We sell seating accessories through stadium shops and sports retailers. Spectators on bare bleacher benches ask for back and arm support, so we need a folding stadium seat with armrests that is set on the bench.

1. Volume is 60,000 a year. Aim for a factory cost of 16 dollars, assembled.
2. Bench planks are 240 to 290 mm deep and 38 to 50 mm thick, open at the front edge and underneath. The seat fits all of them without tools and neither slides nor tips when the user leans back.
3. It carries a 150 kg sitter and keeps that sitter off the plank.
4. The back takes a rearward push of 400 N at 360 mm above the bench. Each armrest takes 500 N downward anywhere along it.
5. At least 450 mm is clear between the armrests. Overall width is at most 650 mm.
6. Armrest tops are 240 to 310 mm above the bench. The back ends 430 to 550 mm above it and stands at 90 to 110 degrees to the seat.
7. One hand folds it with at most 30 N, and the back stays where it is let go.
8. Folded, it is at most 650 x 550 mm and 200 mm thick, ignoring whatever it is carried by. It weighs at most 2.7 kg and leaves both hands free on the walk in.
9. It lives outdoors: rain, spilled drinks, and parts heated to 70 °C by the sun.
10. It ships assembled, with no loose parts.
11. We make outdoor and camping furniture. In house we cut, bend, weld and machine metal, run presses, mould plastics, powder coat and sew. Regular suppliers cover castings, extrusions, wire forms, springs, foam, plywood, plating, textiles and fasteners.

The designer's answer:

**What has to carry what**

Three loads shape this seat: 1,470 N of sitter, 400 N on the back and 500 N on an arm. The mass limit of 2.7 kg and the folded thickness of 200 mm pull against all three.

I start with what the user sits on. A 9 mm plywood board of 450 x 380 mm weighs about 1.0 kg before padding, and wet padding dries slowly. A cloth sling dries quickly, and the tubes that hold it come to about 0.76 kg, so I take the sling. Its two side rails lie 88 mm above the plank, and the cross tubes at front and rear lie low, at 11 mm. The cloth hangs between them like a saddle with its middle 56 mm up, and no high bar runs under the thighs.

The frame is 6061-T6 aluminium tube, 19 mm throughout. It uses about 4.4 m of tube, weighing 1.24 kg. Steel with a 1.0 mm wall would weigh 1.95 kg, and that extra 0.7 kg would break the mass limit. Walls follow the load: 2.5 mm in the seat frame, which the cloth pulls inward, 2 mm in the back, and 1.5 mm elsewhere.

The seat frame is one tube. Its rails bend down at 45 degrees into the front cross tube. At the rear the rail ends must stay open for the back's stop, so a separate shallow U stands under them. Two runners join the cross tubes, with rubber sleeves that grip the plank.

**Holding on to the plank**

With no sitter's weight to help, 400 N at 360 mm tips the seat about the rear end of its rubber sleeves. Something must hold the front down. A belt round a 290 x 50 mm plank needs 680 mm of webbing passed underneath by feel. Steel hooks turned down in front of the plank and slid under it are quicker. One central hook would put its bearing block, 22 mm tall, beneath the lowest part of the cloth, so I use two, one on each runner.

The hooks meet the plank about 217 mm ahead of the tipping edge: 400 x 360 / 217 / 2 = 332 N each. They are 8 mm rod with a throat of 52 mm, which leaves 2 mm under the thickest plank and 14 mm under the thinnest. They reach 53 to 56 mm under it, as a thick plank's corner meets the bend first. For carrying they turn up level between the runners, and a spring presses a cross pin against the carrier so that they stay put.

**A back that stops without a latch**

A ratchet or latch adds parts and another thing to operate. Instead each back leg runs 36 mm past its pivot, and this tail meets the rail's end when the back is open. The sitter's own push keeps it there. The back then leans 10 degrees, which makes 100 degrees to the rails.

The pivot lies 25 mm above the rail's axis. That is what the folded back needs: 10.3 mm for the sleeved leg and 14.7 mm for the saddle it lands on. A higher pivot would ease the stop but thicken the folded seat. So the stop force is high: 400 x 247 / (2 x 25.4) = 1,940 N on each tail. A glass-filled nylon plug in the rail's end cradles the leg and spreads this.

The pivot rivet takes that plus the push itself, about 2,140 N, or 1,070 N per side. The face-to-face gap from leg to bracket is 2.8 mm; to the middles of the two walls the lever is 5.05 mm. A 4.8 mm rivet would see about 500 MPa and bend. At 6 mm it is 255 MPa, against about 280 for rivet steel. The brackets are 2.5 mm S355 steel, because I estimate about 230 MPa in them, which would leave aluminium no reserve.

A nylon spacer and a wave washer on each side of each leg give friction, which is meant to hold the back where it is left.

**Arms that fold themselves**

An armrest fixed only to the back leg puts 500 N x 260 mm = 130 N m into one tube: 316 MPa in a section of 412 mm³, well past yield. So a post carries the front of each arm. Rail, leg, armrest and post form a four-bar linkage that lays the arm forward as the back folds. The post stands in a nylon socket that swivels on a saddle riveted to the rail. The saddle holds the swivel's nut, so the rail needs no hole in its side there.

The armrests are ribbed shells of glass-filled polypropylene with 3 mm walls. A spine under the top carries a hand's weight between the rivets, because hot sun softens the plastic.

**Making 60,000 a year at the price**

A welded frame needs fixtures, and coating only after welding. Riveted and screwed tubes are bent, drilled and coated singly, so the cost aim decides for rivets. The tubes are bent soft and then aged, at a radius of two diameters or more. The runners and rear tube are drilled after coating, so that the spring pins fit tightly.

Brackets come from a progressive die, in one thickness. The plugs in the rear tube are die-cast A380, tapped M5. Saddles, sockets, hook carriers and the other plugs are moulded in glass-filled nylon, cored to even walls with draft. Saddles and hook carriers fit either side, so one mould serves both. Hooks are formed from rod and zinc plated. Cloth is cut flat with steel-rule dies and sewn. Rivets, screws, pins, washers, T-nuts, binding tape and strap webbing are bought.

**Order of assembly**

Plug and pin the rear tube and thread it through the sling. Build the runners with plugs, rubber sleeves, carriers and hooks, and screw them to the rear tube. Feed the seat frame through the sling and screw its front to the runners. Slide on the brackets, snap in the stop plugs and bolt down the rails. Draw the sewn cover over the back frame, cap its legs and stand it in the brackets. Slide in spacers and washers, then set the bracket and hinge rivets. Last come posts with their saddles, then the armrests.

**Check against the brief**

- Cost: not costed; it has to be priced against the 16 dollars before release. One tube diameter, rivets for welds, a stop for a latch, and shared saddles and carriers serve it.
- Planks: the fit is met, with a 52 mm throat and at least 53 mm of reach, and all six feet stand on a 240 mm plank. Under a hard push the seat can lift 14 mm at the hooks on the thinnest plank before they hold it. That is tipping, so this need is **missed**. The hooks need a throat that closes by hand onto any plank from 38 to 50 mm; how, and at what cost, has to be worked out. Grip is to be tested.
- 150 kg sitter: to be tested. I estimate 5 to 11 mm left above the plank; softer cloth would touch, so its greatest stretch has to be specified. The rails reach about 200 MPa at the saddle rivets' holes, against 240.
- 400 N on the back: to be tested. The sums above leave the pivot rivets only 9% on an assumed steel, the legs reach 123 MPa, and the brackets rest on an estimate. The same push at the top bar, which is more than the brief asks, would overload the pivot rivets: with the bar 361 mm above the pivot, each side takes 1,520 N x 5.05 mm, or about 362 MPa against 280. The brackets would then reach about 330 MPa of 355. This stays open: 7 mm rivets would come down to 228 MPa, and the brackets need a proper stress calculation.
- 500 N on an arm: to be tested. I estimate 38 MPa against about 42 at 70 °C. That is too close for an estimate: the load's worst place must be calculated, and the spine thickened to suit. A sideways push of 300 N, which nobody asked for, comes near the saddle's strength.
- Width: met, 505 mm between the arms (at least 450) and 579 mm overall (at most 650).
- Heights and angle: met. Arms 272 to 277 mm (240 to 310), back 484 mm (430 to 550), 100 degrees (90 to 110).
- Folding force and holding: to be tested, about 10 N expected of the 30 allowed. I still have to set the washers' friction against the back's weight. Friction depends on how high the pivot rivets are set, so it is checked on the line.
- Folded size: 579 x 493 mm is met (650 x 550); the thickness is 197 mm as drawn, but not yet sure to stay within 200. The back's rearward sweep lifts the top bar, and I keep it so that the bar stays off the sitter's shoulders. A sweep of 98 mm would put the bar at 203 mm, so it is 90 mm long: 113 + 90 x sin 54° + 10.8 = 197 mm. The arm linkage leaves the folded armrests rising 15.4 degrees toward their tips. Reaching 305 mm from the rear rivet, they would stand at 208 mm, so they reach 262 mm: 208 - 43 x sin 15.4° = 197 mm. That leaves 3 mm, as one degree of error in the sweep's bend already moves the bar 1 mm. A post 1 mm too long lifts the arm tips about 5 mm, so the linkage needs a tolerance calculation, and shorter arms if it fails.
- Mass: met. The pieces add up to about 2.34 kg, of 2.7.
- Hands free: met, by the shoulder strap. Only the hinge's friction keeps the seat shut on the walk, which is to be tested.
- Outdoors: coated aluminium, coated or plated steel, plastics and polyester; corrosion is to be tested. The nylon saddles, sockets and stop plugs are not yet calculated at 70 °C.
- Shipped assembled: met, as the last rivets leave nothing to fit.

I haven't yet put the new hooks into the model that follows. They hold up its release, because a sitter could fall.

design.py (build123d, millimetres) builds the pieces and their assembly, and ends with product, the parts list, where each made piece names the folder of its shop programs. Part 1 of 2:

FILE: design.py
"""Folding stadium seat with armrests. x across the seat, y toward its front, z up; the back hinge lies over y = 0."""
from math import atan2, copysign, cos, degrees, radians, sin, tan

from build123d import *


# Tube frame
TUBE, BEND_R = 19, 38
TUBE_WALL, BACK_WALL, SEAT_WALL = 1.5, 2, 2.5  # the back and the rails carry the sitter and are thicker
TUBE_R, BORE_R = TUBE / 2, TUBE / 2 - TUBE_WALL
SEAT_R = TUBE_R + 0.1  # what sits on a tube leaves room for its powder coat
RAIL_X, RAIL_Z, BASE_Z = 241, 88, 11
RAIL_END, RAIL_KNEE, REAR_Y, FRONT_Y = 20, 359, 42, 436
RUNNER_X, SKID_YS, SKID_LENGTH = 140, (68, 175), 54
SKID_BORE = 18.4
RIVET, RIVET_HOLE, RIVET_HEAD, BOLT, BOLT_HOLE, PILOT = 4.8, 5.1, 9.5, 5, 5.3, 3.8  # 3/16 inch rivets, M5 bolts, 4.8 tapping screws
RUNNER_COLLAR, HINGE_COLLAR, PLUG_HORN, HINGE_HORN, CAP_DOME = 3, 6, 5, 3, 7
FIN_PITCH, CRUSH, BOSS, LINER_WALL, LINER_END = 6, 0.045, 10.2, 1.9, 8
RUNNER_STEM, RUNNER_PIN_AT, RUNNER_BOSS, STEM_RIB = 34, 27, 18, 5
HINGE_STEM, HINGE_PIN_AT, HINGE_BOSS, HINGE_STEM_D = 20, 14, 3, 15.8
PIN, PIN_LENGTH = 3, 20
STOP_STEM, SNAP_AT, SNAP_D, SNAP_BARB = 18, 15, 4.2, 0.5
TONGUE_WIDTH, TONGUE_FACE, TONGUE_SLIT = 4.6, 5.9, 1.3

# Back and hinge
HINGE_Z, LEAN, FOLD = 113, 10, 100
TAIL, LEG, SWEEP, SWEEP_LENGTH, TOP_R = 36, 326, 54, 90, 50  # a longer sweep would lift the folded top bar past 200
BRACKET_SHEET, CHEEK_GAP, EAR_R = 2.5, 19.8, 10
BRACKET_FLAT = 3  # the die carries the bracket by a narrow flat at the bottom of its U
BRACKET_HEEL, BRACKET_CHIN, BRACKET_FRONT, BRACKET_RIVET = 4, 17.5, 75, 62
LIP_FROM, LIP_RISE, LIP_ANGLE, LIP_FLAT, LIP_RELIEF = 49, 6, 96, 3.5, 1
JOGGLE_FROM, JOGGLE_ANGLE, JOGGLE_R = 9, 20, 4
HINGE_RIVET, HINGE_HOLE, HINGE_HEAD = 6, 6.4, 10.8  # the pivots carry the tails' leverage and are thicker than the other rivets
WAVE_WASHER, WAVE_D, WAVE_ROOM = 0.5, 12, 0.8  # the room holds the powder coat too

# Arms
ARM_PIVOT, ARM_TILT, SPACER, SPACER_D = 157, 2.5, 2, 15
ARM_REAR, ARM_FRONT, ARM_NECK, ARM_WIDTH, ARM_RIM, ARM_WALL = -19, 262, 13, 37, -10, 3  # the folded arms rise toward their tips
ARM_FLARE, ARM_CROWN = (40, 215), ((-25, 9), (70, 9), (200, 16.5), (320, 15))
ARM_RIBS, RIB, RIB_FOOT = (-7, 7, 45, 85, 125, 170, 213, 227), 1.2, -2
SPINE, SPINE_ENDS = 1.8, ((6.5, 30), (16, 170))
LUG_Y, LUG_Z, LUG_R, LUG, LUG_PLAY = 220, -19, 9, 2.6, 0.5
POST_X, SWIVEL_Y, POST_LEAN, POST_KNEE, POST_FOOT, POST_TIP = 271, 232, 3, 64, 27, 12
SOCKET_TOP, SOCKET_WALL, LOCK_SCREW, LOCK_PILOT = 9, 3.2, 20, 3.4
SADDLE_LENGTH, SADDLE_DROP, SADDLE_WALL, SADDLE_LIP, SADDLE_RIVETS = 66, 44, 4.4, 7, 30
FLAT_HEAD, FLAT_HEAD_DEPTH = 9, 1.5
SLOT_R, SLOT_SWING, SLOT_WIDTH = 31, 48, 9
PEG_D, PEG_ANGLE, PEG_LENGTH, PEG_EAR, PEG_WEB = 6, 37, 4, 6, 4
HEEL_WIDTH, HEEL_TOP, HEEL_DEPTH = 18, 14, 9
NUT_FLANGE, NUT_SHEET, NUT_BARREL, NUT_LENGTH = 15, 1.5, 6.5, 8
SHELF_LENGTH, GUSSET_Y, GUSSET_DROP = 46, 6, 10

# A hook on each runner, for bleacher planks 240 to 290 deep and 38 to 50 thick; nothing crosses under the sitter
CARRIER_Y, CARRIER_RIVETS, CARRIER_LENGTH = 257, 29, 54
HOOK_X, CARRIER_FACE, CARRIER_HORN, CARRIER_WALL, CARRIER_CHEEK, CARRIER_RIB = 117, 8, 5, 3, 4, 2.5
ROD, ROD_PLAY, ROD_BEND, HOOK_TAIL, HOOK_THROAT, HOOK_REACH, HOOK_FLOAT = 8, 0.3, 12, 30, 52, 60, 1.5
WASHER, SPRING_D, SPRING_WIRE, SPRING_FREE = 1.6, 12, 1.4, 54

# Cloth
CLOTH, LAP, SEAM_R, SEAM_GAP, CLOTH_HOLE = 0.5, 10, 6, 0.7, 6
TAPE, TAPE_THICK, TAPE_FOLD = 10, 0.3, 1
SLING_Z, SLING_REAR, SLING_FRONT, FLAP_X, CORNER_R = 56, 88, 348, 122, 30
WING_R, WING_TAIL, REAR_FLAP_R, FRONT_FLAP_R, FLAP_TAIL = 55, 28, 30, 60, 50
SLEEVE_WIDTH, HEM, NOTCH, SHOULDER, TOP_SLEEVE_X, PATCH_X, PANEL_X = 54, 31, (147, 175), 11, 183, 81, 229
MESH_EDGE = ((143, HEM), (139, 100), (129, 170), (113, 245), (95, 310), (85, 340), (80, 375))
STRAP_WIDTH, STRAP, STRAP_X, STRAP_SEWN = 25, 1, 213, 76.5
STRAP_FOLDS = [
    (65, -50, -84, 26), (18, -8, -6, 460), (4, -13, -36, 29), (33, 65, -62, 25), (52, -59, 50, 14), (29, 25, 76, 14), (23, -52, -81, 11),
    (27, 28, 19, 20), (15, -25, -141, 13), (25, -64, -86, 15), (46, 40, 104, 16), (74, -23, 81, 17), (17, 31, 60, 18), (30, -59, 55, 23),
    (18, -56, -3, 199), (15, -67, 49, 11), (92, -50, 23, 14), (36, 56, 135, 11), (25, -12, -66, 15),
]
STRAP_END = 53

# Places that follow from the sizes
BACK = Pos(0, 0, HINGE_Z) * Rot(LEAN, 0, 0)
ARM_X = RAIL_X + TUBE_R + SPACER
ARM = Pos((BACK * Pos(0, 0, ARM_PIVOT)).position) * Rot(-ARM_TILT, 0, 0)
POST = Pos(0, SWIVEL_Y, RAIL_Z) * Rot(POST_LEAN, 0, 0)
LUG_AT = (ARM * Pos(0, LUG_Y, LUG_Z)).position
POST_EYE = (POST.inverse() * Pos(LUG_AT)).position
BRACKET_R, BRACKET_FOOT, BRACKET_BEND = CHEEK_GAP / 2 + BRACKET_SHEET, SEAT_R + BRACKET_SHEET, (CHEEK_GAP - BRACKET_FLAT) / 2
EAR_X = TUBE_R + SPACER + WAVE_ROOM + BRACKET_SHEET
SLEEVE_R, LAP_Y = TUBE_R + TAPE_THICK, CLOTH / 2 + TAPE_THICK
GRIP_R = SLEEVE_R + CLOTH
SADDLE_R, NUT_SEAT = GRIP_R + SADDLE_WALL, GRIP_R + NUT_SHEET + 0.1
SADDLE_YS = [SWIVEL_Y + e * SADDLE_RIVETS / 2 for e in (1, -1)]
SOCKET_R = SEAT_R + SOCKET_WALL
SOCKET_BACK = RAIL_X + SADDLE_R + 0.1 - POST_X
STOP_COLLAR = RAIL_END - (HINGE_Z - RAIL_Z) * tan(radians(LEAN)) - TUBE_R / cos(radians(LEAN))
STOP_LINER, CAP_LINER = (STOP_STEM, STOP_COLLAR - 2.5, TUBE_R - SEAT_WALL), (TAIL + LINER_END, CAP_DOME / 2, TUBE_R - BACK_WALL)
RUNNER_HOLLOW, HINGE_HOLLOW = (-RUNNER_BOSS, RUNNER_STEM, 4.5), (-HINGE_BOSS, HINGE_STEM, 4.3, 3)
REAR_TOP = RAIL_Z - BRACKET_FOOT - HINGE_COLLAR
RUNNER_FROM, RUNNER_TO = REAR_Y + TUBE_R + RUNNER_COLLAR, FRONT_Y - TUBE_R - RUNNER_COLLAR
CRADLE_X = RUNNER_X - HOOK_X
CARRIER_FLOOR, CARRIER_ROOM = CRADLE_X - SEAT_R - CARRIER_WALL, CARRIER_LENGTH / 2 - CARRIER_CHEEK
CARRIER_ROOF = (PIN_LENGTH + PIN) / 2 * sin(radians(45)) + 0.05
HOOK_NOSE, HOOK_DROP = CARRIER_LENGTH / 2 + ROD_BEND + 1, BASE_Z + HOOK_THROAT + ROD / 2
PIN_Y, SPRING_FITTED = PIN / 2 - CARRIER_ROOM, 2 * CARRIER_ROOM - PIN - WASHER
SWEEP_FROM = LEG - BEND_R * tan(radians(SWEEP / 2))
TOP_BAR = Pos(0, 0, LEG) * Rot(SWEEP, 0, 0) * Pos(0, 0, SWEEP_LENGTH)
PEG_AT = (Rot(PEG_ANGLE, 0, 0) * Pos(0, 0, -SLOT_R)).position
SOCKET_FACE = POST_X + SOCKET_R + 0.3
ARM_GRIP, LUG_GRIP = TUBE + SPACER + ARM_NECK, 2 * (SEAT_R + LUG_PLAY + LUG + 0.2)
SIDES = (1, -1)
X, Y, Z = Vector(1, 0, 0), Vector(0, 1, 0), Vector(0, 0, 1)


def both_sides(half):
    """A path that runs down the right side, across, and back up the left."""
    return [Vector(p) for p in half] + [Vector(-x, y, z) for x, y, z in reversed(half)]


def through(at, along, d):
    """A hole right across a tube: mouth, direction, diameter, depth."""
    return Vector(at) - along * TUBE_R, along, d, TUBE


# Centre lines and holes of the tubes and the hook
SEAT_PATH = both_sides([(RAIL_X, RAIL_END, RAIL_Z), (RAIL_X, RAIL_KNEE, RAIL_Z), (RAIL_X, FRONT_Y, BASE_Z)])
SEAT_HOLES = [hole for s in SIDES for hole in (
    through((s * RAIL_X, REAR_Y, RAIL_Z), -Z, BOLT_HOLE),
    *(through((s * RAIL_X, y, RAIL_Z), -s * X, RIVET_HOLE) for y in (RAIL_END + SNAP_AT, BRACKET_RIVET)),
    through((s * RUNNER_X, FRONT_Y, BASE_Z), -Y, RIVET_HOLE),
    *(through((s * RAIL_X, y, RAIL_Z), -Z, RIVET_HOLE) for y in SADDLE_YS))]
REAR_PATH = both_sides([(RAIL_X, 0, REAR_TOP - BASE_Z), (RAIL_X, 0, 0)])
REAR_HOLES = [hole for s in SIDES for hole in (
    through((s * RUNNER_X, 0, 0), Y, RIVET_HOLE),
    through((s * RAIL_X, 0, REAR_TOP - BASE_Z - HINGE_PIN_AT), -Y, PIN))]
BACK_PATH = both_sides([(RAIL_X, 0, -TAIL), (RAIL_X, 0, LEG), tuple(TOP_BAR.position + RAIL_X * X)])
BACK_RADII = [BEND_R, TOP_R, TOP_R, BEND_R]
BACK_HOLES = [through((s * RAIL_X, 0, z), -s * X, d) for s in SIDES for z, d in ((0, HINGE_HOLE), (ARM_PIVOT, RIVET_HOLE))]
POST_PATH = [-POST_FOOT * Z, POST_KNEE * Z, POST_EYE + (POST_EYE - POST_KNEE * Z).normalized() * POST_TIP]
POST_HOLES = [through((0, 0, 0), X, BOLT_HOLE), through(-LOCK_SCREW * Z, X, LOCK_PILOT), through(POST_EYE, X, RIVET_HOLE)]
RUNNER_PINS = (RUNNER_TO - RUNNER_PIN_AT, RUNNER_FROM + RUNNER_PIN_AT)
RUNNER_HOLES = [*(through((0, CARRIER_Y + e * CARRIER_RIVETS / 2 - RUNNER_FROM, 0), X, RIVET_HOLE) for e in SIDES),
                *(through((0, y - RUNNER_FROM, 0), -X, PIN) for y in RUNNER_PINS)]
HOOK_PATHS = {s: [-HOOK_TAIL * Y, HOOK_NOSE * Y, Vector(-s * HOOK_DROP, HOOK_NOSE, 0), Vector(-s * HOOK_DROP, HOOK_NOSE - HOOK_REACH, 0)] for s in SIDES}
PIN_WAYS = {s: Vector(-s, 0, 1).normalized() for s in SIDES}  # the pin's tip meets the carrier's floor and roof a quarter turn apart
HOOK_HOLES = {s: [(PIN_Y * Y - way * ROD / 2, way, PIN, ROD)] for s, way in PIN_WAYS.items()}
CARRIER_BORE = (-CARRIER_LENGTH / 2 * Y, Y, ROD + ROD_PLAY, CARRIER_LENGTH)
HINGE_PLUG_HOLES = [(HINGE_COLLAR * Z, -Z, BOLT, HINGE_COLLAR + HINGE_BOSS), (Vector(0, -HINGE_STEM_D / 2, -HINGE_PIN_AT), Y, PIN, HINGE_STEM_D)]
BRACKET_HOLES = [(Vector(EAR_X, 0, HINGE_Z - RAIL_Z), -X, HINGE_HOLE, 2 * EAR_X), (Vector(BRACKET_R, BRACKET_RIVET, 0), -X, RIVET_HOLE, 2 * BRACKET_R),
                 (Vector(0, REAR_Y, -BRACKET_FOOT), Z, BOLT_HOLE, TUBE_R)]
ARM_HOLES = [(Vector(), X, RIVET_HOLE, ARM_NECK), (Vector(0, LUG_Y, LUG_Z), X, RIVET_HOLE, ARM_WIDTH)]
SADDLE_HOLES = [(SADDLE_R * X, -X, NUT_BARREL + 0.2, SADDLE_R), *((Vector(0, e * SADDLE_RIVETS / 2, SADDLE_R), -Z, RIVET_HOLE, 2 * SADDLE_R + 0.5) for e in SIDES)]
SOCKET_HOLES = [(Vector(SOCKET_BACK, 0, z), X, d, SOCKET_R - SOCKET_BACK) for z, d in ((0, BOLT_HOLE), (-LOCK_SCREW, 4.5))]
SOCKET_HOLES.append((SOCKET_BACK * X, X, NUT_BARREL + 0.2, -SOCKET_BACK))


def drill(holes):
    for at, along, d, depth in holes:
        with Locations(Plane(at + along * depth / 2, z_dir=along)):
            Cylinder(d / 2, depth + 1, mode=Mode.SUBTRACT)


def bent(path, holes, d=TUBE, wall=TUBE_WALL, radius=BEND_R):
    """Tube or rod along a path with rounded corners, and its cross holes."""
    with BuildPart() as part:
        with BuildLine() as centre:
            FilletPolyline(*path, radius=radius)
        with BuildSketch(Plane(path[0], z_dir=path[1] - path[0])):
            Circle(d / 2)
            if wall:
                Circle(d / 2 - wall, mode=Mode.SUBTRACT)
        sweep(path=centre.line)
        drill(holes)
    return part.part


def strip(plane, start, steps, inner, outer, lo, hi):
    """Sheet whose section on the plane follows straights and (angle, radius) turns to the left from start.
    It lies between inner and outer on the left of that line, and runs from lo to hi along the plane's normal."""
    with BuildPart() as part:
        with BuildSketch(plane.offset(lo)):
            with BuildLine():
                at = start
                Line((at * Pos(0, inner)).position, (at * Pos(0, outer)).position)
                for step in steps:
                    if isinstance(step, tuple):
                        r = copysign(step[1], step[0])
                        places = [at * Pos(0, r) * Rot(0, 0, step[0] * f) * Pos(0, -r) for f in (0, 0.5, 1)]
                    else:
                        places = [at, at * Pos(step, 0)]
                    for skin in (inner, outer):
                        (Line if len(places) == 2 else ThreePointArc)(*[(p * Pos(0, skin)).position for p in places])
                    at = places[-1]
                Line((at * Pos(0, inner)).position, (at * Pos(0, outer)).position)
            make_face()
        extrude(amount=hi - lo)
    return part.part


def handed(part, side):
    return part if side > 0 else part.mirror(Plane.YZ)


# ---- Tubes

def make_seat_frame():
    return bent(SEAT_PATH, SEAT_HOLES, wall=SEAT_WALL)


def make_rear_tube():
    return bent(REAR_PATH, REAR_HOLES)


def make_back_frame():
    return bent(BACK_PATH, BACK_HOLES, wall=BACK_WALL, radius=BACK_RADII)


def make_arm_post():
    return bent(POST_PATH, POST_HOLES)


def make_right_hook():
    return bent(HOOK_PATHS[1], HOOK_HOLES[1], ROD, 0, ROD_BEND)


def make_left_hook():
    return bent(HOOK_PATHS[-1], HOOK_HOLES[-1], ROD, 0, ROD_BEND)


def straight(outer, inner, length, holes=()):
    with BuildPart() as part:
        with BuildSketch(Plane.XZ):
            Circle(outer)
            Circle(inner, mode=Mode.SUBTRACT)
        extrude(amount=-length)
        drill(holes)
    return part.part


def make_runner():
    return straight(TUBE_R, BORE_R, RUNNER_TO - RUNNER_FROM, RUNNER_HOLES)


def make_skid():
    """Rubber sleeve, stretched over the runner."""
    return straight(BASE_Z, SKID_BORE / 2, SKID_LENGTH)


# ---- Steel pressing

def make_hinge_bracket(pierced=True):
    """A U round the rail's end, scooped out for the tail of the back leg. Two lips close down on the rail;
    two cheeks rise to the pivot, joggled outward to take a spacer and a wave washer on each side of the leg."""
    r, rise, a, bow = CHEEK_GAP / 2, HINGE_Z - RAIL_Z, radians(JOGGLE_ANGLE), 2 * JOGGLE_R + BRACKET_SHEET
    slant, height = (EAR_X - BRACKET_R - bow * (1 - cos(a))) / sin(a), rise + EAR_R + 1
    cheek = [height - JOGGLE_FROM - bow * sin(a) - slant * cos(a), (-JOGGLE_ANGLE, JOGGLE_R), slant, (JOGGLE_ANGLE, JOGGLE_R + BRACKET_SHEET),
             JOGGLE_FROM + SEAT_R - BRACKET_BEND, (-90, BRACKET_BEND)]
    with BuildPart() as blank:
        add(strip(Plane.XZ, Pos(EAR_X - BRACKET_SHEET, height) * Rot(0, 0, -90), [*cheek, BRACKET_FLAT, *cheek[::-1]], 0, 0.1, -BRACKET_FRONT - 1, EAR_R + 1))
        with BuildSketch(Plane.YZ):
            with BuildLine():
                ear = CenterArc((0, rise), EAR_R, 55, 140)
                shoulder = Vector(LIP_FROM - 5.5, LIP_RISE + 1.5)
                FilletPolyline(ear @ 1, (-4, 5), (BRACKET_HEEL, 0), radius=8)
                Polyline((BRACKET_HEEL, 0), (2 * BRACKET_CHIN - BRACKET_HEEL, -CHEEK_GAP), (BRACKET_FRONT, -CHEEK_GAP), (BRACKET_FRONT, LIP_RISE), (LIP_FROM, LIP_RISE))
                ThreePointArc((LIP_FROM, LIP_RISE), (LIP_FROM - 2.4, LIP_RISE - LIP_RELIEF), shoulder)
                FilletPolyline(shoulder, shoulder + (-6, 0.5), ear @ 0, radius=4)
            make_face()
        extrude(amount=TUBE, both=True, mode=Mode.INTERSECT)
    inside = [f for f in blank.faces() if f.area > 20 and f.normal_at().dot(Vector(0, 0, rise) - f.position_at(0.5, 0.5)) > 0 and abs(f.normal_at().Y) < 1e-6]
    with BuildPart() as part:
        thicken(inside, -BRACKET_SHEET)
        lip = strip(Plane.XZ, Pos(-r, LIP_RISE) * Rot(0, 0, 90), [(-LIP_ANGLE, r - LIP_RISE), LIP_FLAT], 0, BRACKET_SHEET, -BRACKET_FRONT, -LIP_FROM)
        add([lip, handed(lip, -1)])
        if pierced:
            drill(BRACKET_HOLES)
    return part.part


# ---- Mouldings

def turned(*outline):
    with BuildPart() as part:
        with BuildSketch(Plane.XZ):
            Polygon(*outline, align=None)
        revolve(axis=Axis.Z)
    return part.part


def stem_hollow(top, length, mouth, draft=0.6):
    r = mouth - (length + top) * tan(radians(draft))
    return turned((0, top), (r - 0.8, top), (r, top - 0.8), (mouth, -length), (0, -length))


def liner_hollow(length, top, bore):
    return stem_hollow(top, length, bore - 0.4 - LINER_WALL)


def add_liner(length, top, bore):
    """A hollow stem below z = 0 that lines the tube, centred by three fins"""
    root, crest = bore - 0.4, bore + CRUSH
    fins = [(r, -k * FIN_PITCH - z) for k in range(3) for r, z in ((root, 2), (crest, 2.2), (crest, 3.6), (crest - 0.3, 4.1), (root, 4.3))]
    add(turned((0, 0), (root, 0), *fins, (root, -length), (0, -length)))
    add(liner_hollow(length, top, bore), mode=Mode.SUBTRACT)


def plug_seat(collar, radius, tilt=0):
    """The round that a plug cradles, collar above the tube's end."""
    return Pos(0, 0, collar + radius / cos(radians(tilt))) * Rot(90 + tilt, 0, 0) * Cylinder(radius, 2 * TUBE, mode=Mode.PRIVATE)


def plug_body(height, stem_r, stem):
    """A collar on the tube's end, and a stem that fills its bore, with a lead-in"""
    return turned((0, height), (TUBE_R, height), (TUBE_R, 0), (stem_r, 0), (stem_r, 1.5 - stem), (stem_r - 0.7, -stem), (0, -stem))


def runner_seat():
    """The runner plug's cradle, the screw's pilot and the pocket round its boss."""
    with BuildPart() as part:
        add(plug_seat(RUNNER_COLLAR, TUBE_R))
        add(turned((BOSS / 2 + 0.1, 2.4), (TUBE_R - 2.3, 2.4), (TUBE_R - 2.1, 2 * PLUG_HORN + 2), (BOSS / 2 - 0.1, 2 * PLUG_HORN + 2)))
        with BuildSketch(Plane.XY.offset(RUNNER_COLLAR + 0.5)):
            Circle(PILOT / 2)
        extrude(amount=-RUNNER_BOSS - RUNNER_COLLAR - 0.5, taper=0.55)
    return part.part


def make_runner_plug():
    """Cradles a cross tube and takes the screw that joins them. Its stem is cored to four ribs round the screw, and pinned well beyond its tip"""
    with BuildPart() as part:
        add(plug_body(RUNNER_COLLAR + PLUG_HORN, BORE_R + CRUSH, RUNNER_STEM))
        for s in SIDES:
            with BuildSketch(Plane.XZ.offset(s * STEM_RIB / 2)):
                with GridLocations(STEM_RIB + BORE_R, 0, 2, 1), Locations((0, -RUNNER_BOSS / 2 - 2)):
                    Rectangle(BORE_R, RUNNER_BOSS / 2 + 1)
            extrude(amount=s * BORE_R, taper=-1, mode=Mode.SUBTRACT)
        Cylinder(BOSS / 2, RUNNER_BOSS, align=(Align.CENTER, Align.CENTER, Align.MAX))
        add([runner_seat(), stem_hollow(*RUNNER_HOLLOW)], mode=Mode.SUBTRACT)
        drill([through(-RUNNER_PIN_AT * Z, Y, PIN)])
    return part.part

def hinge_seat():
    """The hinge plug's cradle, and the cored hole for its thread."""
    with BuildPart() as part:
        with BuildSketch(Plane.XZ):
            with Locations((0, HINGE_COLLAR + BRACKET_R)):
                RectangleRounded(2 * BRACKET_R, 2 * BRACKET_R, BRACKET_BEND + BRACKET_SHEET)
        extrude(amount=TUBE, both=True)
        with BuildSketch(Plane.XY.offset(HINGE_COLLAR + 1)):
            Circle(0.4 * BOLT)
        extrude(amount=-HINGE_COLLAR - HINGE_BOSS - 1, taper=1.5)
    return part.part

def make_hinge_plug(drilled=True):
    """Die-cast: it cradles the bracket, and carries the sling's inward pull and the back's prying into the rear tube; tapped M5"""
    with BuildPart() as part:
        add(plug_body(HINGE_COLLAR + HINGE_HORN, HINGE_STEM_D / 2, HINGE_STEM))
        add([hinge_seat(), stem_hollow(*HINGE_HOLLOW)], mode=Mode.SUBTRACT)
        if drilled:
            drill(HINGE_PLUG_HOLES)
    return part.part


def carrier_pocket():
    """The room for spring, washer and pin. Ribs leave the washer a little float; notches let the pin in"""
    rib_y = CARRIER_ROOM - PIN - WASHER - HOOK_FLOAT - CARRIER_RIB / 2
    with BuildPart() as part:
        with BuildSketch(Plane.YZ.offset(CARRIER_FLOOR)):
            Rectangle(2 * CARRIER_ROOM, 2 * CARRIER_ROOF)
            with GridLocations(2 * rib_y, 2 * CARRIER_ROOF, 2, 2):
                Rectangle(CARRIER_RIB, 2 * CARRIER_ROOF - SPRING_D - 0.6, mode=Mode.SUBTRACT)
        extrude(amount=-CARRIER_FLOOR - CARRIER_FACE, taper=-0.6)
        with BuildSketch(Plane.YZ.offset(-CARRIER_FACE)):
            with GridLocations(2 * PIN_Y, 0, 2, 1):
                Rectangle(PIN + 1, 2 * BASE_Z + 1)
        extrude(amount=2.6, taper=3)
    return part.part


def make_hook_carrier():
    """A box on the runner's inner side, the same either way up and on either runner. Its cheeks are the hook's bearings,
    and it stands on the plank's front edge, level with the skids. The origin is on the hook's axis"""
    with BuildPart() as part:
        with BuildSketch(Plane.YZ.offset(-CARRIER_FACE)):
            RectangleRounded(CARRIER_LENGTH, 2 * BASE_Z, 2)
        extrude(amount=CARRIER_FACE + CRADLE_X - CARRIER_HORN, taper=0.6)
        with Locations(Pos(CRADLE_X, 0, 0) * Rot(90, 0, 0)):
            Cylinder(SEAT_R, CARRIER_LENGTH, mode=Mode.SUBTRACT)
        add(carrier_pocket(), mode=Mode.SUBTRACT)
        drill([CARRIER_BORE, *[(Vector(CARRIER_FLOOR, e * CARRIER_RIVETS / 2, 0), X, RIVET_HOLE, TUBE_R) for e in SIDES]])
    return part.part


def stop_seat():
    return Rot(0, 0, 90) * plug_seat(STOP_COLLAR, TUBE_R + 0.4, LEAN)


def snap_buttons():
    """A round button on each tongue, ramped toward the stem's tip"""
    crest = TUBE_R - SEAT_WALL + SNAP_BARB
    with BuildPart() as part:
        add(turned((0, 0), (crest, 0), (crest, 1 - SNAP_AT), (TONGUE_FACE, -STOP_STEM), (0, -STOP_STEM)))
        with Locations(Plane(-SNAP_AT * Z, z_dir=Y)):
            Cylinder(SNAP_D / 2, TUBE, mode=Mode.INTERSECT)
        add(liner_hollow(*STOP_LINER), mode=Mode.SUBTRACT)
    return part.part


def make_stop_plug():
    """In the rail's end; the tail of the back leg lies in its seat when the back is open. The stem ends short of the rail bolt.
    Two tongues snap into a cross hole of the rail, behind the bracket's cheeks, and keep the plug in and its seat upright"""
    with BuildPart() as part:
        Cylinder(TUBE_R - 0.5, STOP_COLLAR + PLUG_HORN, align=(Align.CENTER, Align.CENTER, Align.MIN))
        add(stop_seat(), mode=Mode.SUBTRACT)
        add_liner(*STOP_LINER)
        for s in SIDES:
            with BuildSketch(Plane(-STOP_STEM * Z, x_dir=X, z_dir=s * Y)):
                with GridLocations(TONGUE_WIDTH + TONGUE_SLIT, 0, 2, 1):
                    RectangleRounded(TONGUE_SLIT, 2 * STOP_STEM - 1, 0.5)
            extrude(amount=TUBE_R, taper=-1, mode=Mode.SUBTRACT)
            with BuildSketch(Plane((0, s * TONGUE_FACE, -STOP_STEM), x_dir=X, z_dir=s * Y)):
                Rectangle(TONGUE_WIDTH + TONGUE_SLIT, 2 * STOP_STEM - 1)
            extrude(amount=TUBE_R, mode=Mode.SUBTRACT)
        add(snap_buttons())
    return part.part


def make_leg_cap():
    """The hinge rivet pins its stem"""
    with BuildPart() as part:
        with BuildSketch(Plane.XZ):
            with BuildLine():
                Polyline((TUBE_R, 1.5), (TUBE_R, 0), (0, 0), (0, CAP_DOME))
                TangentArc((0, CAP_DOME), (TUBE_R, 1.5), tangent=(1, 0))
            make_face()
        revolve(axis=Axis.Z)
        add_liner(*CAP_LINER)
        drill([through(-TAIL * Z, Y, HINGE_HOLE + 0.2)])
    return part.part


def leg_spacer(hole):
    """Flat toward the armrest or the hinge's wave washer, hollowed for the back leg."""
    with BuildPart() as part:
        with BuildSketch():
            Circle(SPACER_D / 2)
        extrude(amount=SPACER + 2.5, taper=1)
        with Locations(Pos(0, 0, SPACER + TUBE_R) * Rot(90, 0, 0)):
            Cylinder(TUBE_R, TUBE, mode=Mode.SUBTRACT)
        drill([(Vector(), Z, hole, SPACER + 1)])
    return part.part


def make_arm_spacer():
    return leg_spacer(RIVET_HOLE)


def make_hinge_spacer():
    return leg_spacer(HINGE_HOLE)


def arm_body(inset):
    """The armrest's outer body, or with inset the room under it."""
    with BuildPart() as part:
        with BuildSketch(Plane.XY.offset(ARM_RIM)) as plan:
            Polygon((0, ARM_REAR), (ARM_NECK, ARM_REAR), (ARM_NECK, ARM_FLARE[0]), (ARM_WIDTH + 1, ARM_FLARE[1]), (ARM_WIDTH - 1, ARM_FRONT), (0, ARM_FRONT), align=None)
            fillet(plan.vertices().filter_by_position(Axis.Y, *ARM_FLARE), 350)
            fillet(plan.vertices().group_by(Axis.Y)[-1], 8)
            fillet(plan.vertices().group_by(Axis.Y)[0], 4.5)
            if inset:
                offset(amount=-inset)
        extrude(amount=30, taper=1.5)
        with BuildSketch(Plane.YZ):
            with BuildLine():
                crown = FilletPolyline(*[(y, z - inset) for y, z in ARM_CROWN], radius=900)
                Polyline(crown @ 1, (ARM_CROWN[-1][0], 40), (ARM_CROWN[0][0], 40), crown @ 0)
            make_face()
        extrude(amount=2 * ARM_WIDTH, both=True, mode=Mode.SUBTRACT)
        top = [e for f in part.faces() if f.normal_at().Z > 0.9 for e in f.edges()]
        fillet([e for e in top if top.count(e) == 1], 0.5 if inset else 3)
    return part.part


def armrest(side):
    """A ribbed shell, open below, with two lugs for the post; the origin is on its inner face, at the rear pivot."""
    mid, foot = POST_X - ARM_X, LUG_Z - LUG_R
    with BuildPart() as webs:
        with BuildSketch(Plane.XY.offset(foot)):
            with Locations(*[(mid + s * (SEAT_R + LUG_PLAY + LUG / 2), LUG_Y) for s in SIDES]):
                Rectangle(LUG, 2 * LUG_R)
        extrude(amount=50, taper=-0.6)
        fillet(webs.edges().filter_by(Axis.X).group_by(Axis.Z)[0], LUG_R - 0.1)
        with BuildSketch(Plane.XY.offset(RIB_FOOT)):
            with Locations(*[(mid, y) for y in ARM_RIBS]):
                Rectangle(2 * ARM_WIDTH, RIB)
        extrude(amount=20 - RIB_FOOT, taper=-0.6)
        with BuildSketch(Plane.XY.offset(ARM_RIM)):  # a spine as deep as the rim carries a hand's weight between the rivets
            SlotArc(Edge.make_line(*SPINE_ENDS), SPINE)
        extrude(amount=20 - ARM_RIM, taper=-0.6)
    shell = arm_body(0)
    with BuildPart() as part:
        add(shell)
        add(arm_body(ARM_WALL), mode=Mode.SUBTRACT)
        add(webs.part & shell)
        add(split(webs.part, Plane.XY.offset(ARM_RIM), Keep.BOTTOM, mode=Mode.PRIVATE))
        drill(ARM_HOLES)
    return handed(part.part, side)


def make_right_armrest():
    return armrest(1)


def make_left_armrest():
    return armrest(-1)


def saddle_side(radius, turn):
    """All that lies on the rail's side of one of the saddle's faces, which rises at that radius and turns over the rail."""
    with BuildPart() as part:
        with BuildSketch(Plane.XZ):
            with BuildLine():
                bow = JernArc((radius, 0), (0, 1), radius, turn)
                far = bow @ 1 + (bow % 1) * SADDLE_DROP
                Polyline(bow @ 1, far, (far.X, -2 * SADDLE_DROP), (radius, -2 * SADDLE_DROP), bow @ 0)
            make_face()
        extrude(amount=SADDLE_LENGTH, both=True)
    return part.part


def nut_recess():
    """Keeps the nut's flange from turning, and cores out the corner behind the pad"""
    with BuildPart() as part:
        for depth, height in ((NUT_SEAT, NUT_FLANGE + 0.3), (GRIP_R, 2 * GRIP_R - 0.8)):
            with BuildSketch(Plane.YZ.offset(depth)):
                RectangleRounded(NUT_FLANGE + 0.3, height, 0.8)
            extrude(amount=-depth, taper=-1)
    return part.part


def countersink(y):
    """Sinks a rivet's low head flush, so that the folded back lies on the saddle's smooth top"""
    return Pos(0, y, SADDLE_R - 0.1) * turned((0, 1), (FLAT_HEAD / 2 + 0.1, 1), (FLAT_HEAD / 2, 0), (RIVET / 2, -FLAT_HEAD_DEPTH), (0, -FLAT_HEAD_DEPTH))


def make_rail_saddle():
    """Grips the sleeved rail above and below, and hangs outside it; the socket's peg runs in its curved slot. The origin is on the rail's axis.
    It holds the swivel's nut, so that the rail is not drilled where the sling bends it most, and has a pad for the socket's heel"""
    with BuildPart() as part:
        with BuildSketch(Plane.YZ.offset(-SADDLE_LIP)) as face:
            with Locations((0, -SADDLE_DROP)):
                Rectangle(SADDLE_LENGTH, 2 * SADDLE_DROP, align=(Align.CENTER, Align.MIN))
            fillet(face.vertices().group_by(Axis.Y)[0], 15)
        extrude(amount=2 * SADDLE_R, taper=1)
        add(saddle_side(SADDLE_R, 89), mode=Mode.INTERSECT)
        outer = [e for f in part.faces() if f.normal_at().dot(X + Z) > 0.9 and abs(f.center().Y) < 1 for e in f.edges()]
        fillet([e for e in outer if outer.count(e) == 1 and e.center().X > 1 - SADDLE_LIP], 1.5)
        with BuildSketch(Plane.YZ.offset(SADDLE_R)):
            RectangleRounded(HEEL_WIDTH + 2, 2 * HEEL_TOP + 0.4, 2)
        extrude(amount=-SADDLE_R, taper=-1)
        add([saddle_side(GRIP_R, 87), nut_recess(), *[countersink(y - SWIVEL_Y) for y in SADDLE_YS]], mode=Mode.SUBTRACT)
        with BuildSketch(Plane.YZ.offset(GRIP_R)):
            SlotArc(Edge.make_circle(SLOT_R, start_angle=270 - SLOT_SWING, end_angle=270 + SLOT_SWING), SLOT_WIDTH)
        extrude(amount=SADDLE_WALL, taper=-1, mode=Mode.SUBTRACT)
        with BuildSketch(Plane.YZ.offset(GRIP_R)):  # a shelf under the rail takes the rivets' lower ends, on two gussets
            with Locations((0, -GRIP_R - SADDLE_WALL / 2)):
                Rectangle(SHELF_LENGTH, SADDLE_WALL + 0.1)
        extrude(amount=-GRIP_R - SADDLE_LIP, taper=0.6)
        for s in SIDES:
            for x, width, drop in ((GRIP_R, 2.8, GUSSET_DROP), (2 - SADDLE_LIP, 2.3, 0.5)):
                with BuildSketch(Plane.YZ.offset(x)):
                    with Locations((s * GUSSET_Y, 1 - SADDLE_R)):
                        Rectangle(width, drop + 1, align=(Align.CENTER, Align.MAX))
            loft()
        drill(SADDLE_HOLES)
    return part.part


def socket_body():
    """The socket's outside: a D with a flat back, a heel that rises behind the post, and the ear that carries the peg."""
    with BuildPart() as part:
        with BuildSketch(Plane.XY):
            with BuildLine():
                nose = CenterArc((0, 0), SOCKET_R, -88.5, 177)
                half = (nose @ 1).Y + ((nose @ 1).X - SOCKET_BACK) * tan(radians(1.5))
                Polyline(nose @ 1, (SOCKET_BACK, half), (SOCKET_BACK, -half), nose @ 0)
            make_face()
        extrude(amount=SADDLE_DROP, both=True)
        with BuildSketch(Plane.YZ.offset(SOCKET_BACK)):
            with Locations((0, SOCKET_TOP)):
                Rectangle(3 * SOCKET_R, SOCKET_TOP + POST_FOOT + SOCKET_WALL, align=(Align.CENTER, Align.MAX))
        extrude(amount=3 * SOCKET_R, taper=1, mode=Mode.INTERSECT)
        fillet([e for f in part.faces().sort_by(Axis.Z)[::len(part.faces()) - 1] for e in f.edges() if e.center().X > SOCKET_BACK + 1], 1.8)
        with BuildSketch(Plane.YZ.offset(SOCKET_BACK)):
            with Locations(Pos(PEG_AT.Y, PEG_AT.Z) * Rot(0, 0, 18)):  # the web slants down to the socket's floor
                Circle(PEG_D / 2 + 0.3)
                Rectangle(9, PEG_WEB, align=(Align.MAX, Align.CENTER))
        extrude(amount=PEG_EAR, taper=1)
        with BuildSketch(Plane.YZ.offset(SOCKET_BACK)):
            RectangleRounded(HEEL_WIDTH, 2 * HEEL_TOP, 2)
        extrude(amount=HEEL_DEPTH, taper=1)
        with BuildSketch(Plane.YZ.offset(SOCKET_R - 3)):
            with Locations((0, 0), (0, -LOCK_SCREW)):
                Circle(5.2)
        extrude(amount=3.3, taper=3)
    return part.part


def socket_pocket():
    """Cores out the back of the socket, round the two screws"""
    with BuildPart() as part:
        with BuildSketch(Plane.YZ.offset(SOCKET_BACK)):
            with Locations((0, (SOCKET_TOP - POST_FOOT - SOCKET_WALL) / 2)):
                RectangleRounded(2 * SOCKET_R - 5, SOCKET_TOP + POST_FOOT + SOCKET_WALL - 6, 1)
            RectangleRounded(HEEL_WIDTH - 5, 2 * HEEL_TOP - 6, 1)
            Circle(6, mode=Mode.SUBTRACT)
            with Locations((0, -LOCK_SCREW - 2.5)):
                SlotOverall(16, 12, rotation=90, mode=Mode.SUBTRACT)
        extrude(amount=-SOCKET_BACK - 7, taper=1)
        Cylinder(SOCKET_R, 100, mode=Mode.SUBTRACT)
    return part.part


def socket_bore():
    """The post's seat, with a drain in its floor."""
    with BuildPart() as part:
        with BuildSketch(Plane.XY.offset(-POST_FOOT)):
            Circle(SEAT_R)
        extrude(amount=POST_FOOT + 30, taper=-0.5)
        with Locations(-POST_FOOT * Z):
            Cylinder(3, 12)
    return part.part


def socket(side):
    """Takes the post's foot and swivels on the saddle; the origin is on the post's axis, at the swivel bolt.
    Heel and bolt hold the arm against a push inward; the peg stays clear of the slot's ends, so that the back's stop takes the sitter"""
    with BuildPart() as part:
        add(socket_body())
        with BuildSketch(Plane.YZ.offset(SOCKET_BACK)):
            with Locations((PEG_AT.Y, PEG_AT.Z)):
                Circle(PEG_D / 2)
        extrude(amount=-PEG_LENGTH, taper=1)
        add([socket_pocket(), socket_bore()], mode=Mode.SUBTRACT)
        drill(SOCKET_HOLES)
    return handed(part.part, side)


def make_right_socket():
    return socket(1)


def make_left_socket():
    return socket(-1)


# ---- Cloth

def tangent(start, radius, centre, wrap):
    """From start, heading along +x: the turn (of that signed radius) and the straight that end on a circle round centre (of signed radius wrap)."""
    dx, dy = centre[0] - start[0], centre[1] - start[1] - radius
    run = (dx * dx + dy * dy - (wrap - radius) ** 2) ** 0.5
    return degrees(atan2(dy, dx) - atan2(wrap - radius, run)), run


def round_tube(tail):
    """Round a tube, back at the angle tail to the cloth's underside, and along it for the seam."""
    a = radians(tail)
    return [(-180 - tail, SLEEVE_R), (SLEEVE_R * (1 + cos(a)) - SEAM_GAP - SEAM_R * (1 - cos(a))) / sin(a), (tail, SEAM_R), LAP]


def sling(more):
    """The sling's uncut cloth, thicker by more on each face: a middle, two wings that rise to the rails, and two flaps that drop to the cross tubes.
    The edge runs straight to the rail's bend"""
    skins, half, rear, front = (-more, CLOTH + more), FLAP_X + 0.6 * CORNER_R, SLING_REAR - 0.2 * CORNER_R, SLING_FRONT + 0.2 * CORNER_R
    rise, run = tangent((half, SLING_Z), WING_R, (RAIL_X, RAIL_Z), -SLEEVE_R)
    with BuildPart() as part:
        add(strip(Plane.XZ, Pos(-half, SLING_Z), [2 * half], *skins, -front, -rear))
        wing = strip(Plane.XZ, Pos(half, SLING_Z), [(rise, WING_R), run, *round_tube(WING_TAIL)], *skins, -front, -rear)
        add([wing, handed(wing, -1)])
        for end, edge, tube, radius in ((1, front, FRONT_Y, FRONT_FLAP_R), (-1, rear, REAR_Y, REAR_FLAP_R)):
            drop, run = tangent((end * edge, SLING_Z), -radius, (end * tube, BASE_Z), -SLEEVE_R)
            add(strip(Plane((0, 0, 0), end * Y, end * X), Pos(end * edge, SLING_Z), [(drop, radius), run, *round_tube(FLAP_TAIL)], *skins, -half, half))
    return part.part


def cut_corner(end, more):
    """What is cut away at the sling's front (1) or rear (-1) right corner, wider by more."""
    with BuildPart() as part:
        with BuildSketch(Plane.XY.offset(-TUBE)):
            with Locations((FLAP_X + RAIL_X, (SLING_FRONT if end > 0 else SLING_REAR) + end * RAIL_X)):
                RectangleRounded(2 * (RAIL_X + more), 2 * (RAIL_X + more), CORNER_R + more)
        extrude(amount=2 * RAIL_Z)
    return part.part


def make_seat_sling():
    """One cross-shaped cloth with a sleeve on each of its four arms. The rail sleeves run unbroken under the saddles, punched for their rivets."""
    with BuildPart() as part:
        add(sling(0))
        add([handed(cut_corner(end, 0), side) for end in SIDES for side in SIDES], mode=Mode.SUBTRACT)
        drill([(Vector(s * RAIL_X, y, RAIL_Z + TUBE), -Z, CLOTH_HOLE, 2 * TUBE) for s in SIDES for y in SADDLE_YS])
    return part.part


def seat_binding(end, side):
    """Woven tape, folded round the edge of one cut-away corner."""
    with BuildPart() as part:
        add(sling(TAPE_THICK))
        add(cut_corner(end, TAPE - TAPE_FOLD), mode=Mode.INTERSECT)
        add([cut_corner(end, -TAPE_FOLD), sling(0) - cut_corner(end, 0)], mode=Mode.SUBTRACT)
    return handed(part.part, side)


def make_front_right_binding():
    return seat_binding(1, 1)


def make_front_left_binding():
    return seat_binding(1, -1)


def make_rear_right_binding():
    return seat_binding(-1, 1)


def make_rear_left_binding():
    return seat_binding(-1, -1)


def sleeve(lo, hi, inner=0, outer=CLOTH):
    """A length of sleeve round a tube along z. The panel lies toward -x, between its two seam laps."""
    out, run = tangent((LAP - SLEEVE_WIDTH, LAP_Y), SEAM_R, (0, 0), -SLEEVE_R)
    side = [LAP, (out, SEAM_R), run]
    return strip(Plane.XY, Pos(-SLEEVE_WIDTH, LAP_Y), [*side, (-180 - 2 * out, SLEEVE_R), *side[::-1]], inner, outer, lo, hi)


def make_lower_sleeve():
    half = (NOTCH[0] - HEM) / 2 - TAPE_FOLD
    return sleeve(-half, half)


def make_top_sleeve():
    return sleeve(TAPE_FOLD - TOP_SLEEVE_X, TOP_SLEEVE_X - TAPE_FOLD)


def make_grip_patch():
    """Wear patch where the hand takes the top bar."""
    return sleeve(-PATCH_X, PATCH_X, CLOTH, 2 * CLOTH)


def make_sleeve_binding():
    """Woven tape, folded round a sleeve's end at z = 0; the sleeve runs on toward +z."""
    with BuildPart() as part:
        add(sleeve(0, TAPE, -TAPE_THICK, CLOTH + TAPE_THICK))
        add(sleeve(TAPE_FOLD, 2 * TAPE), mode=Mode.SUBTRACT)
    return part.part


def on_sweep(angle):
    """The place on the back leg's centre line, that far round its rearward bend."""
    return Pos(0, -BEND_R, SWEEP_FROM) * Rot(angle, 0, 0) * Pos(0, BEND_R, 0)


def up_the_leg(section):
    """A section in the plane z = 0, run from the arm's notch up the leg and round its bend."""
    with BuildPart() as part:
        extrude(Pos(0, 0, SWEEP_FROM) * section, SWEEP_FROM - NOTCH[1] - TAPE_FOLD, dir=-Z)
        revolve(Pos(0, 0, SWEEP_FROM) * section, Axis((0, -BEND_R, SWEEP_FROM), X), SWEEP)
        extrude(on_sweep(SWEEP) * section, SHOULDER - TAPE_FOLD, dir=Plane(on_sweep(SWEEP)).z_dir)
    return part.part

def upper_sleeve(side):
    """One unslit cloth, eased round the leg's bend."""
    return handed(up_the_leg(sleeve(0, 1).faces().sort_by(Axis.Z)[0]), side)


def make_right_upper_sleeve():
    return upper_sleeve(1)


def make_left_upper_sleeve():
    return upper_sleeve(-1)


def back_cloth(inner, end):
    """Cloth across the back frame, inner in front of its centre line, up to end short of the top bar."""
    steps = [SWEEP_FROM - HEM - 1, (SWEEP, BEND_R), SWEEP_LENGTH - (LEG - SWEEP_FROM) - end]
    return strip(Plane.YZ, Pos(0, HEM + 1) * Rot(0, 0, 90), steps, -inner - CLOTH, -inner, -PANEL_X, PANEL_X)

def within_mesh(more):
    """The mesh panel's outline, wider by more on each side."""
    with BuildPart() as part:
        with BuildSketch(Plane.XZ):
            with BuildLine():
                right, left = (Spline(*[(s * (x + more), z) for x, z in MESH_EDGE]) for s in SIDES)
                Line(right @ 0, left @ 0)
                Line(right @ 1, left @ 1)
            make_face()
        extrude(amount=SWEEP_LENGTH, both=True)
    return part.part


def make_mesh_panel():
    with BuildPart() as part:
        add(back_cloth(CLOTH / 2, SLEEVE_WIDTH))
        add(within_mesh(LAP), mode=Mode.INTERSECT)
    return part.part


def back_panel(side):
    with BuildPart() as part:
        add(back_cloth(-CLOTH / 2, SLEEVE_WIDTH - 2 * LAP))
        split(bisect_by=Plane.YZ)
        add(within_mesh(0), mode=Mode.SUBTRACT)
        with BuildSketch(Plane(on_sweep(SWEEP) * Rot(90, 0, 0))):  # cut away at the frame's corner
            Polygon((PANEL_X + 1, SHOULDER - 1), (PANEL_X + 1, 60), (TOP_SLEEVE_X - 1, 60), (TOP_SLEEVE_X - 1, SHOULDER + 14), (TOP_SLEEVE_X + 14, SHOULDER - 1), align=None)
        extrude(amount=TUBE, both=True, mode=Mode.SUBTRACT)
    return handed(part.part, side)


def make_right_back_panel():
    return back_panel(1)


def make_left_back_panel():
    return back_panel(-1)


def make_hem_binding():
    """Woven tape, folded round the lower edge of the panels and the mesh."""
    half = RAIL_X - SLEEVE_WIDTH
    return strip(Plane.YZ, Pos(1.5 * CLOTH, HEM + TAPE) * Rot(0, 0, -90), [TAPE - TAPE_FOLD, (-180, CLOTH), TAPE - TAPE_FOLD], 0, TAPE_THICK, -half, half)


def make_strap():
    def corners(place, skew):
        half = STRAP_WIDTH / 2 / cos(radians(skew))
        return [(place * Pos(0, y * half, z * STRAP / 2)).position for y, z in ((1, 1), (-1, 1), (-1, -1), (1, -1))]

    at = Location()
    first = last = corners(at, 0)
    stretches = []
    for run, skew, angle, radius in STRAP_FOLDS:
        r = copysign(radius + STRAP / 2, angle)
        shift = r * radians(angle) * tan(radians(skew))
        places = [at * Pos(run, 0) * Rot(0, 0, -skew) * Pos(0, shift * k / 10, r) * Rot(0, -angle * k / 10, 0) * Pos(0, 0, -r) for k in range(11)]
        fold = [corners(place, skew) for place in places]
        stretches += [[last, fold[0]], fold]
        at, last = places[-1] * Rot(0, 0, skew), fold[-1]
    stretches.append([last, corners(at * Pos(STRAP_END, 0), 0)])
    skin = [Face(Wire.make_polygon(end)) for end in (first, stretches[-1][-1])]
    for sections in stretches:
        rails = [Edge.make_spline(points, parameters=list(range(len(points)))) for points in map(list, zip(*sections))]
        skin += [Face.make_surface_from_curves(rails[k - 1], rails[k]) for k in range(4)]
    with BuildPart() as part:
        add(Solid(Shell(skin)).fix())
    return part.part


# ---- Bought parts

def rivet(grip, flat=False, d=RIVET, head=RIVET_HEAD):
    """Semi-tubular rivet as set: a truss head on z = 0 or a flat one sunk under it, and a rolled clinch past the grip."""
    with BuildPart() as part:
        with BuildSketch(Plane.XZ):
            with BuildLine():
                crown = Line((0, 0), (FLAT_HEAD / 2, 0)) if flat else TangentArc((0, 2), (head / 2, 0), tangent=(1, 0))
                Polyline(crown @ 1, (d / 2, -FLAT_HEAD_DEPTH if flat else 0), (d / 2, -grip), (0, -grip), crown @ 0)
            make_face()
            with Locations((0, -grip)):
                Rectangle(d / 2 + 1.6, 1.5, align=(Align.MIN, Align.MAX))
        revolve(axis=Axis.Z)
        fillet(part.edges().sort_by(Axis.Z)[0], 1.2)
        with Locations((0, 0, -grip - 1.5)):
            Cylinder(d / 2 - 0.6, 5, mode=Mode.SUBTRACT)
    return part.part


def pan_screw(d, length, head, height, point):
    with BuildPart() as part:
        add(turned((0, height), (0.3 * head, height), (head / 2, 0.45 * height), (head / 2, 0), (d / 2, 0), (d / 2, point - length), (max(d / 2 - point, 0.1 * d), -length), (0, -length)))
        fillet(part.edges().filter_by(GeomType.CIRCLE).group_by(Axis.Z)[-2:][0] + part.edges().filter_by(GeomType.CIRCLE).group_by(Axis.Z)[-1], 2)
        with BuildSketch(Plane.XY.offset(height)):
            Rectangle(d, 1)
            Rectangle(1, d)
        extrude(amount=-2, mode=Mode.SUBTRACT)
    return part.part


def make_swivel_nut():
    """T-nut with a square flange under z = 0; the socket turns on its barrel."""
    with BuildPart() as part:
        with BuildSketch():
            RectangleRounded(NUT_FLANGE, NUT_FLANGE, 1)
        extrude(amount=-NUT_SHEET)
        Cylinder(NUT_BARREL / 2, NUT_LENGTH, align=(Align.CENTER, Align.CENTER, Align.MIN))
        Cylinder(BOLT / 2, 3 * NUT_LENGTH, mode=Mode.SUBTRACT)
    return part.part


def ring(bore, outer, length):
    return turned((bore / 2, 0), (outer / 2, 0), (outer / 2, length), (bore / 2, length))


def make_hook_spring():
    return ring(SPRING_D - 2 * SPRING_WIRE, SPRING_D, SPRING_FITTED)


def facing(x, y, z, way, spin=None):
    """Puts a piece's origin at a point and its z along way."""
    return Plane((x, y, z), x_dir=spin, z_dir=way).location


if __name__ == "__main__":
    runner, skid, runner_plug, hinge_plug, stop_plug = make_runner(), make_skid(), make_runner_plug(), make_hinge_plug(), make_stop_plug()
    bracket, saddle, post, spacer, cap = make_hinge_bracket(), make_rail_saddle(), make_arm_post(), make_arm_spacer(), make_leg_cap()
    lower_sleeve, binding = make_lower_sleeve(), make_sleeve_binding()
    carrier, spring, hinge_spacer = make_hook_carrier(), make_hook_spring(), make_hinge_spacer()
    hinge_rivet, bracket_rivet, arm_rivet, lug_rivet = rivet(2 * EAR_X, d=HINGE_RIVET, head=HINGE_HEAD), rivet(2 * BRACKET_R), rivet(ARM_GRIP), rivet(LUG_GRIP)
    carrier_rivet, saddle_rivet = rivet(CRADLE_X + TUBE_R - CARRIER_FLOOR), rivet(2 * SADDLE_R - 0.1, flat=True)
    frame_screw, lock_screw, bolt = pan_screw(4.8, 38, 9.1, 4, 3.8), pan_screw(4.2, 25, 8, 3.5, 3.4), pan_screw(BOLT, 30, 9.5, 3.7, 0.6)
    nut, washer, wave_washer = make_swivel_nut(), ring(8.4, 15, WASHER), ring(HINGE_HOLE, WAVE_D, WAVE_WASHER)
    pin = Pos(0, 0, -PIN_LENGTH / 2) * ring(0.6 * PIN, PIN, PIN_LENGTH)
    legs = [BACK * Pos(s * RAIL_X, 0, 0) for s in SIDES]
    turn, flip = [Rot(0, 0, 0), Rot(0, 0, 180)], Rot(180, 0, 0)  # a sleeve on the left leg; a binding on a sleeve's upper end
    cuffs = [Pos(0, 0, HEM), Pos(0, 0, NOTCH[0]) * flip, Pos(0, 0, NOTCH[1]), on_sweep(SWEEP) * Pos(0, 0, SHOULDER) * flip]
    top = BACK * TOP_BAR * Rot(0, -90, 0)
    hooks = {s: Pos(s * HOOK_X, CARRIER_Y, BASE_Z) for s in SIDES}
    pairs = [(s, e) for s in SIDES for e in SIDES]

    assembly = Compound(children=[
        Pos() * make_seat_frame(),  # Seat frame-1
        Pos(0, REAR_Y, BASE_Z) * make_rear_tube(),  # Rear tube-1
        *[Pos(s * RAIL_X, REAR_Y, REAR_TOP) * hinge_plug for s in SIDES],  # Hinge plug
        *[Pos(s * RUNNER_X, RUNNER_FROM, BASE_Z) * runner for s in SIDES],  # Runner
        *[facing(s * RUNNER_X, RUNNER_TO if e > 0 else RUNNER_FROM, BASE_Z, e * Y, Z) * runner_plug for s, e in pairs],  # Runner plug
        *[facing(s * RAIL_X, REAR_Y, REAR_TOP - HINGE_PIN_AT, Y) * pin for s in SIDES],  # Plug pin
        *[facing(s * RUNNER_X, y, BASE_Z, X) * pin for s in SIDES for y in RUNNER_PINS],  # Plug pin
        *[Pos(s * RUNNER_X, y, BASE_Z) * skid for s in SIDES for y in SKID_YS],  # Skid
        *[facing(s * RUNNER_X, (FRONT_Y if e > 0 else REAR_Y) + e * TUBE_R, BASE_Z, e * Y) * frame_screw for s, e in pairs],  # Frame screw
        *[Pos(s * RAIL_X, REAR_Y, RAIL_Z + TUBE_R) * bolt for s in SIDES],  # Rail bolt
        *[hooks[s] * over * carrier for s, over in zip(SIDES, turn)],  # Hook carrier
        *[facing(s * (RUNNER_X + TUBE_R), CARRIER_Y + e * CARRIER_RIVETS / 2, BASE_Z, s * X) * carrier_rivet for s, e in pairs],  # Carrier rivet
        hooks[1] * make_right_hook(),  # Right hook-1
        hooks[-1] * make_left_hook(),  # Left hook-1
        *[hooks[s] * facing(0, PIN_Y, 0, PIN_WAYS[s]) * pin for s in SIDES],  # Hook pin
        *[hooks[s] * facing(0, PIN_Y + PIN / 2, 0, Y) * washer for s in SIDES],  # Hook washer
        *[hooks[s] * facing(0, CARRIER_ROOM, 0, -Y) * spring for s in SIDES],  # Hook spring
        *[Pos(s * RAIL_X, 0, RAIL_Z) * bracket for s in SIDES],  # Hinge bracket
        *[facing(s * RAIL_X, RAIL_END, RAIL_Z, -Y, -Z) * stop_plug for s in SIDES],  # Stop plug
        *[facing(s * (RAIL_X + BRACKET_R), BRACKET_RIVET, RAIL_Z, s * X) * bracket_rivet for s in SIDES],  # Bracket rivet
        *[facing(s * (RAIL_X + EAR_X), 0, HINGE_Z, s * X) * hinge_rivet for s in SIDES],  # Hinge rivet
        *[facing(s * RAIL_X + e * (TUBE_R + SPACER), 0, HINGE_Z, e * X) * wave_washer for s, e in pairs],  # Wave washer
        *[BACK * facing(s * RAIL_X + e * (TUBE_R + SPACER), 0, 0, -e * X, Y) * hinge_spacer for s, e in pairs],  # Hinge spacer
        *[Pos(s * RAIL_X, SWIVEL_Y, RAIL_Z) * Rot(0, 0, 90 - 90 * s) * saddle for s in SIDES],  # Rail saddle
        *[Pos(s * RAIL_X, y, RAIL_Z + SADDLE_R - 0.1) * saddle_rivet for s in SIDES for y in SADDLE_YS],  # Saddle rivet
        Pos() * make_seat_sling(),  # Seat sling-1
        Pos() * make_front_right_binding(),  # Front right binding-1
        Pos() * make_front_left_binding(),  # Front left binding-1
        Pos() * make_rear_right_binding(),  # Rear right binding-1
        Pos() * make_rear_left_binding(),  # Rear left binding-1
        BACK * make_back_frame(),  # Back frame-1
        *[leg * facing(0, 0, -TAIL, -Z, -Y) * cap for leg in legs],  # Leg cap
        BACK * make_mesh_panel(),  # Mesh panel-1
        BACK * make_right_back_panel(),  # Right back panel-1
        BACK * make_left_back_panel(),  # Left back panel-1
        *[leg * Pos(0, 0, (HEM + NOTCH[0]) / 2) * over * lower_sleeve for leg, over in zip(legs, turn)],  # Lower sleeve
        legs[0] * make_right_upper_sleeve(),  # Right upper sleeve-1
        legs[1] * make_left_upper_sleeve(),  # Left upper sleeve-1
        top * make_top_sleeve(),  # Top sleeve-1
        top * make_grip_patch(),  # Grip patch-1
        *[leg * cuff * over * binding for leg, over in zip(legs, turn) for cuff in cuffs],  # Sleeve binding
        *[top * end * Pos(0, 0, -TOP_SLEEVE_X) * binding for end in (Pos(), flip)],  # Sleeve binding
        BACK * make_hem_binding(),  # Hem binding-1
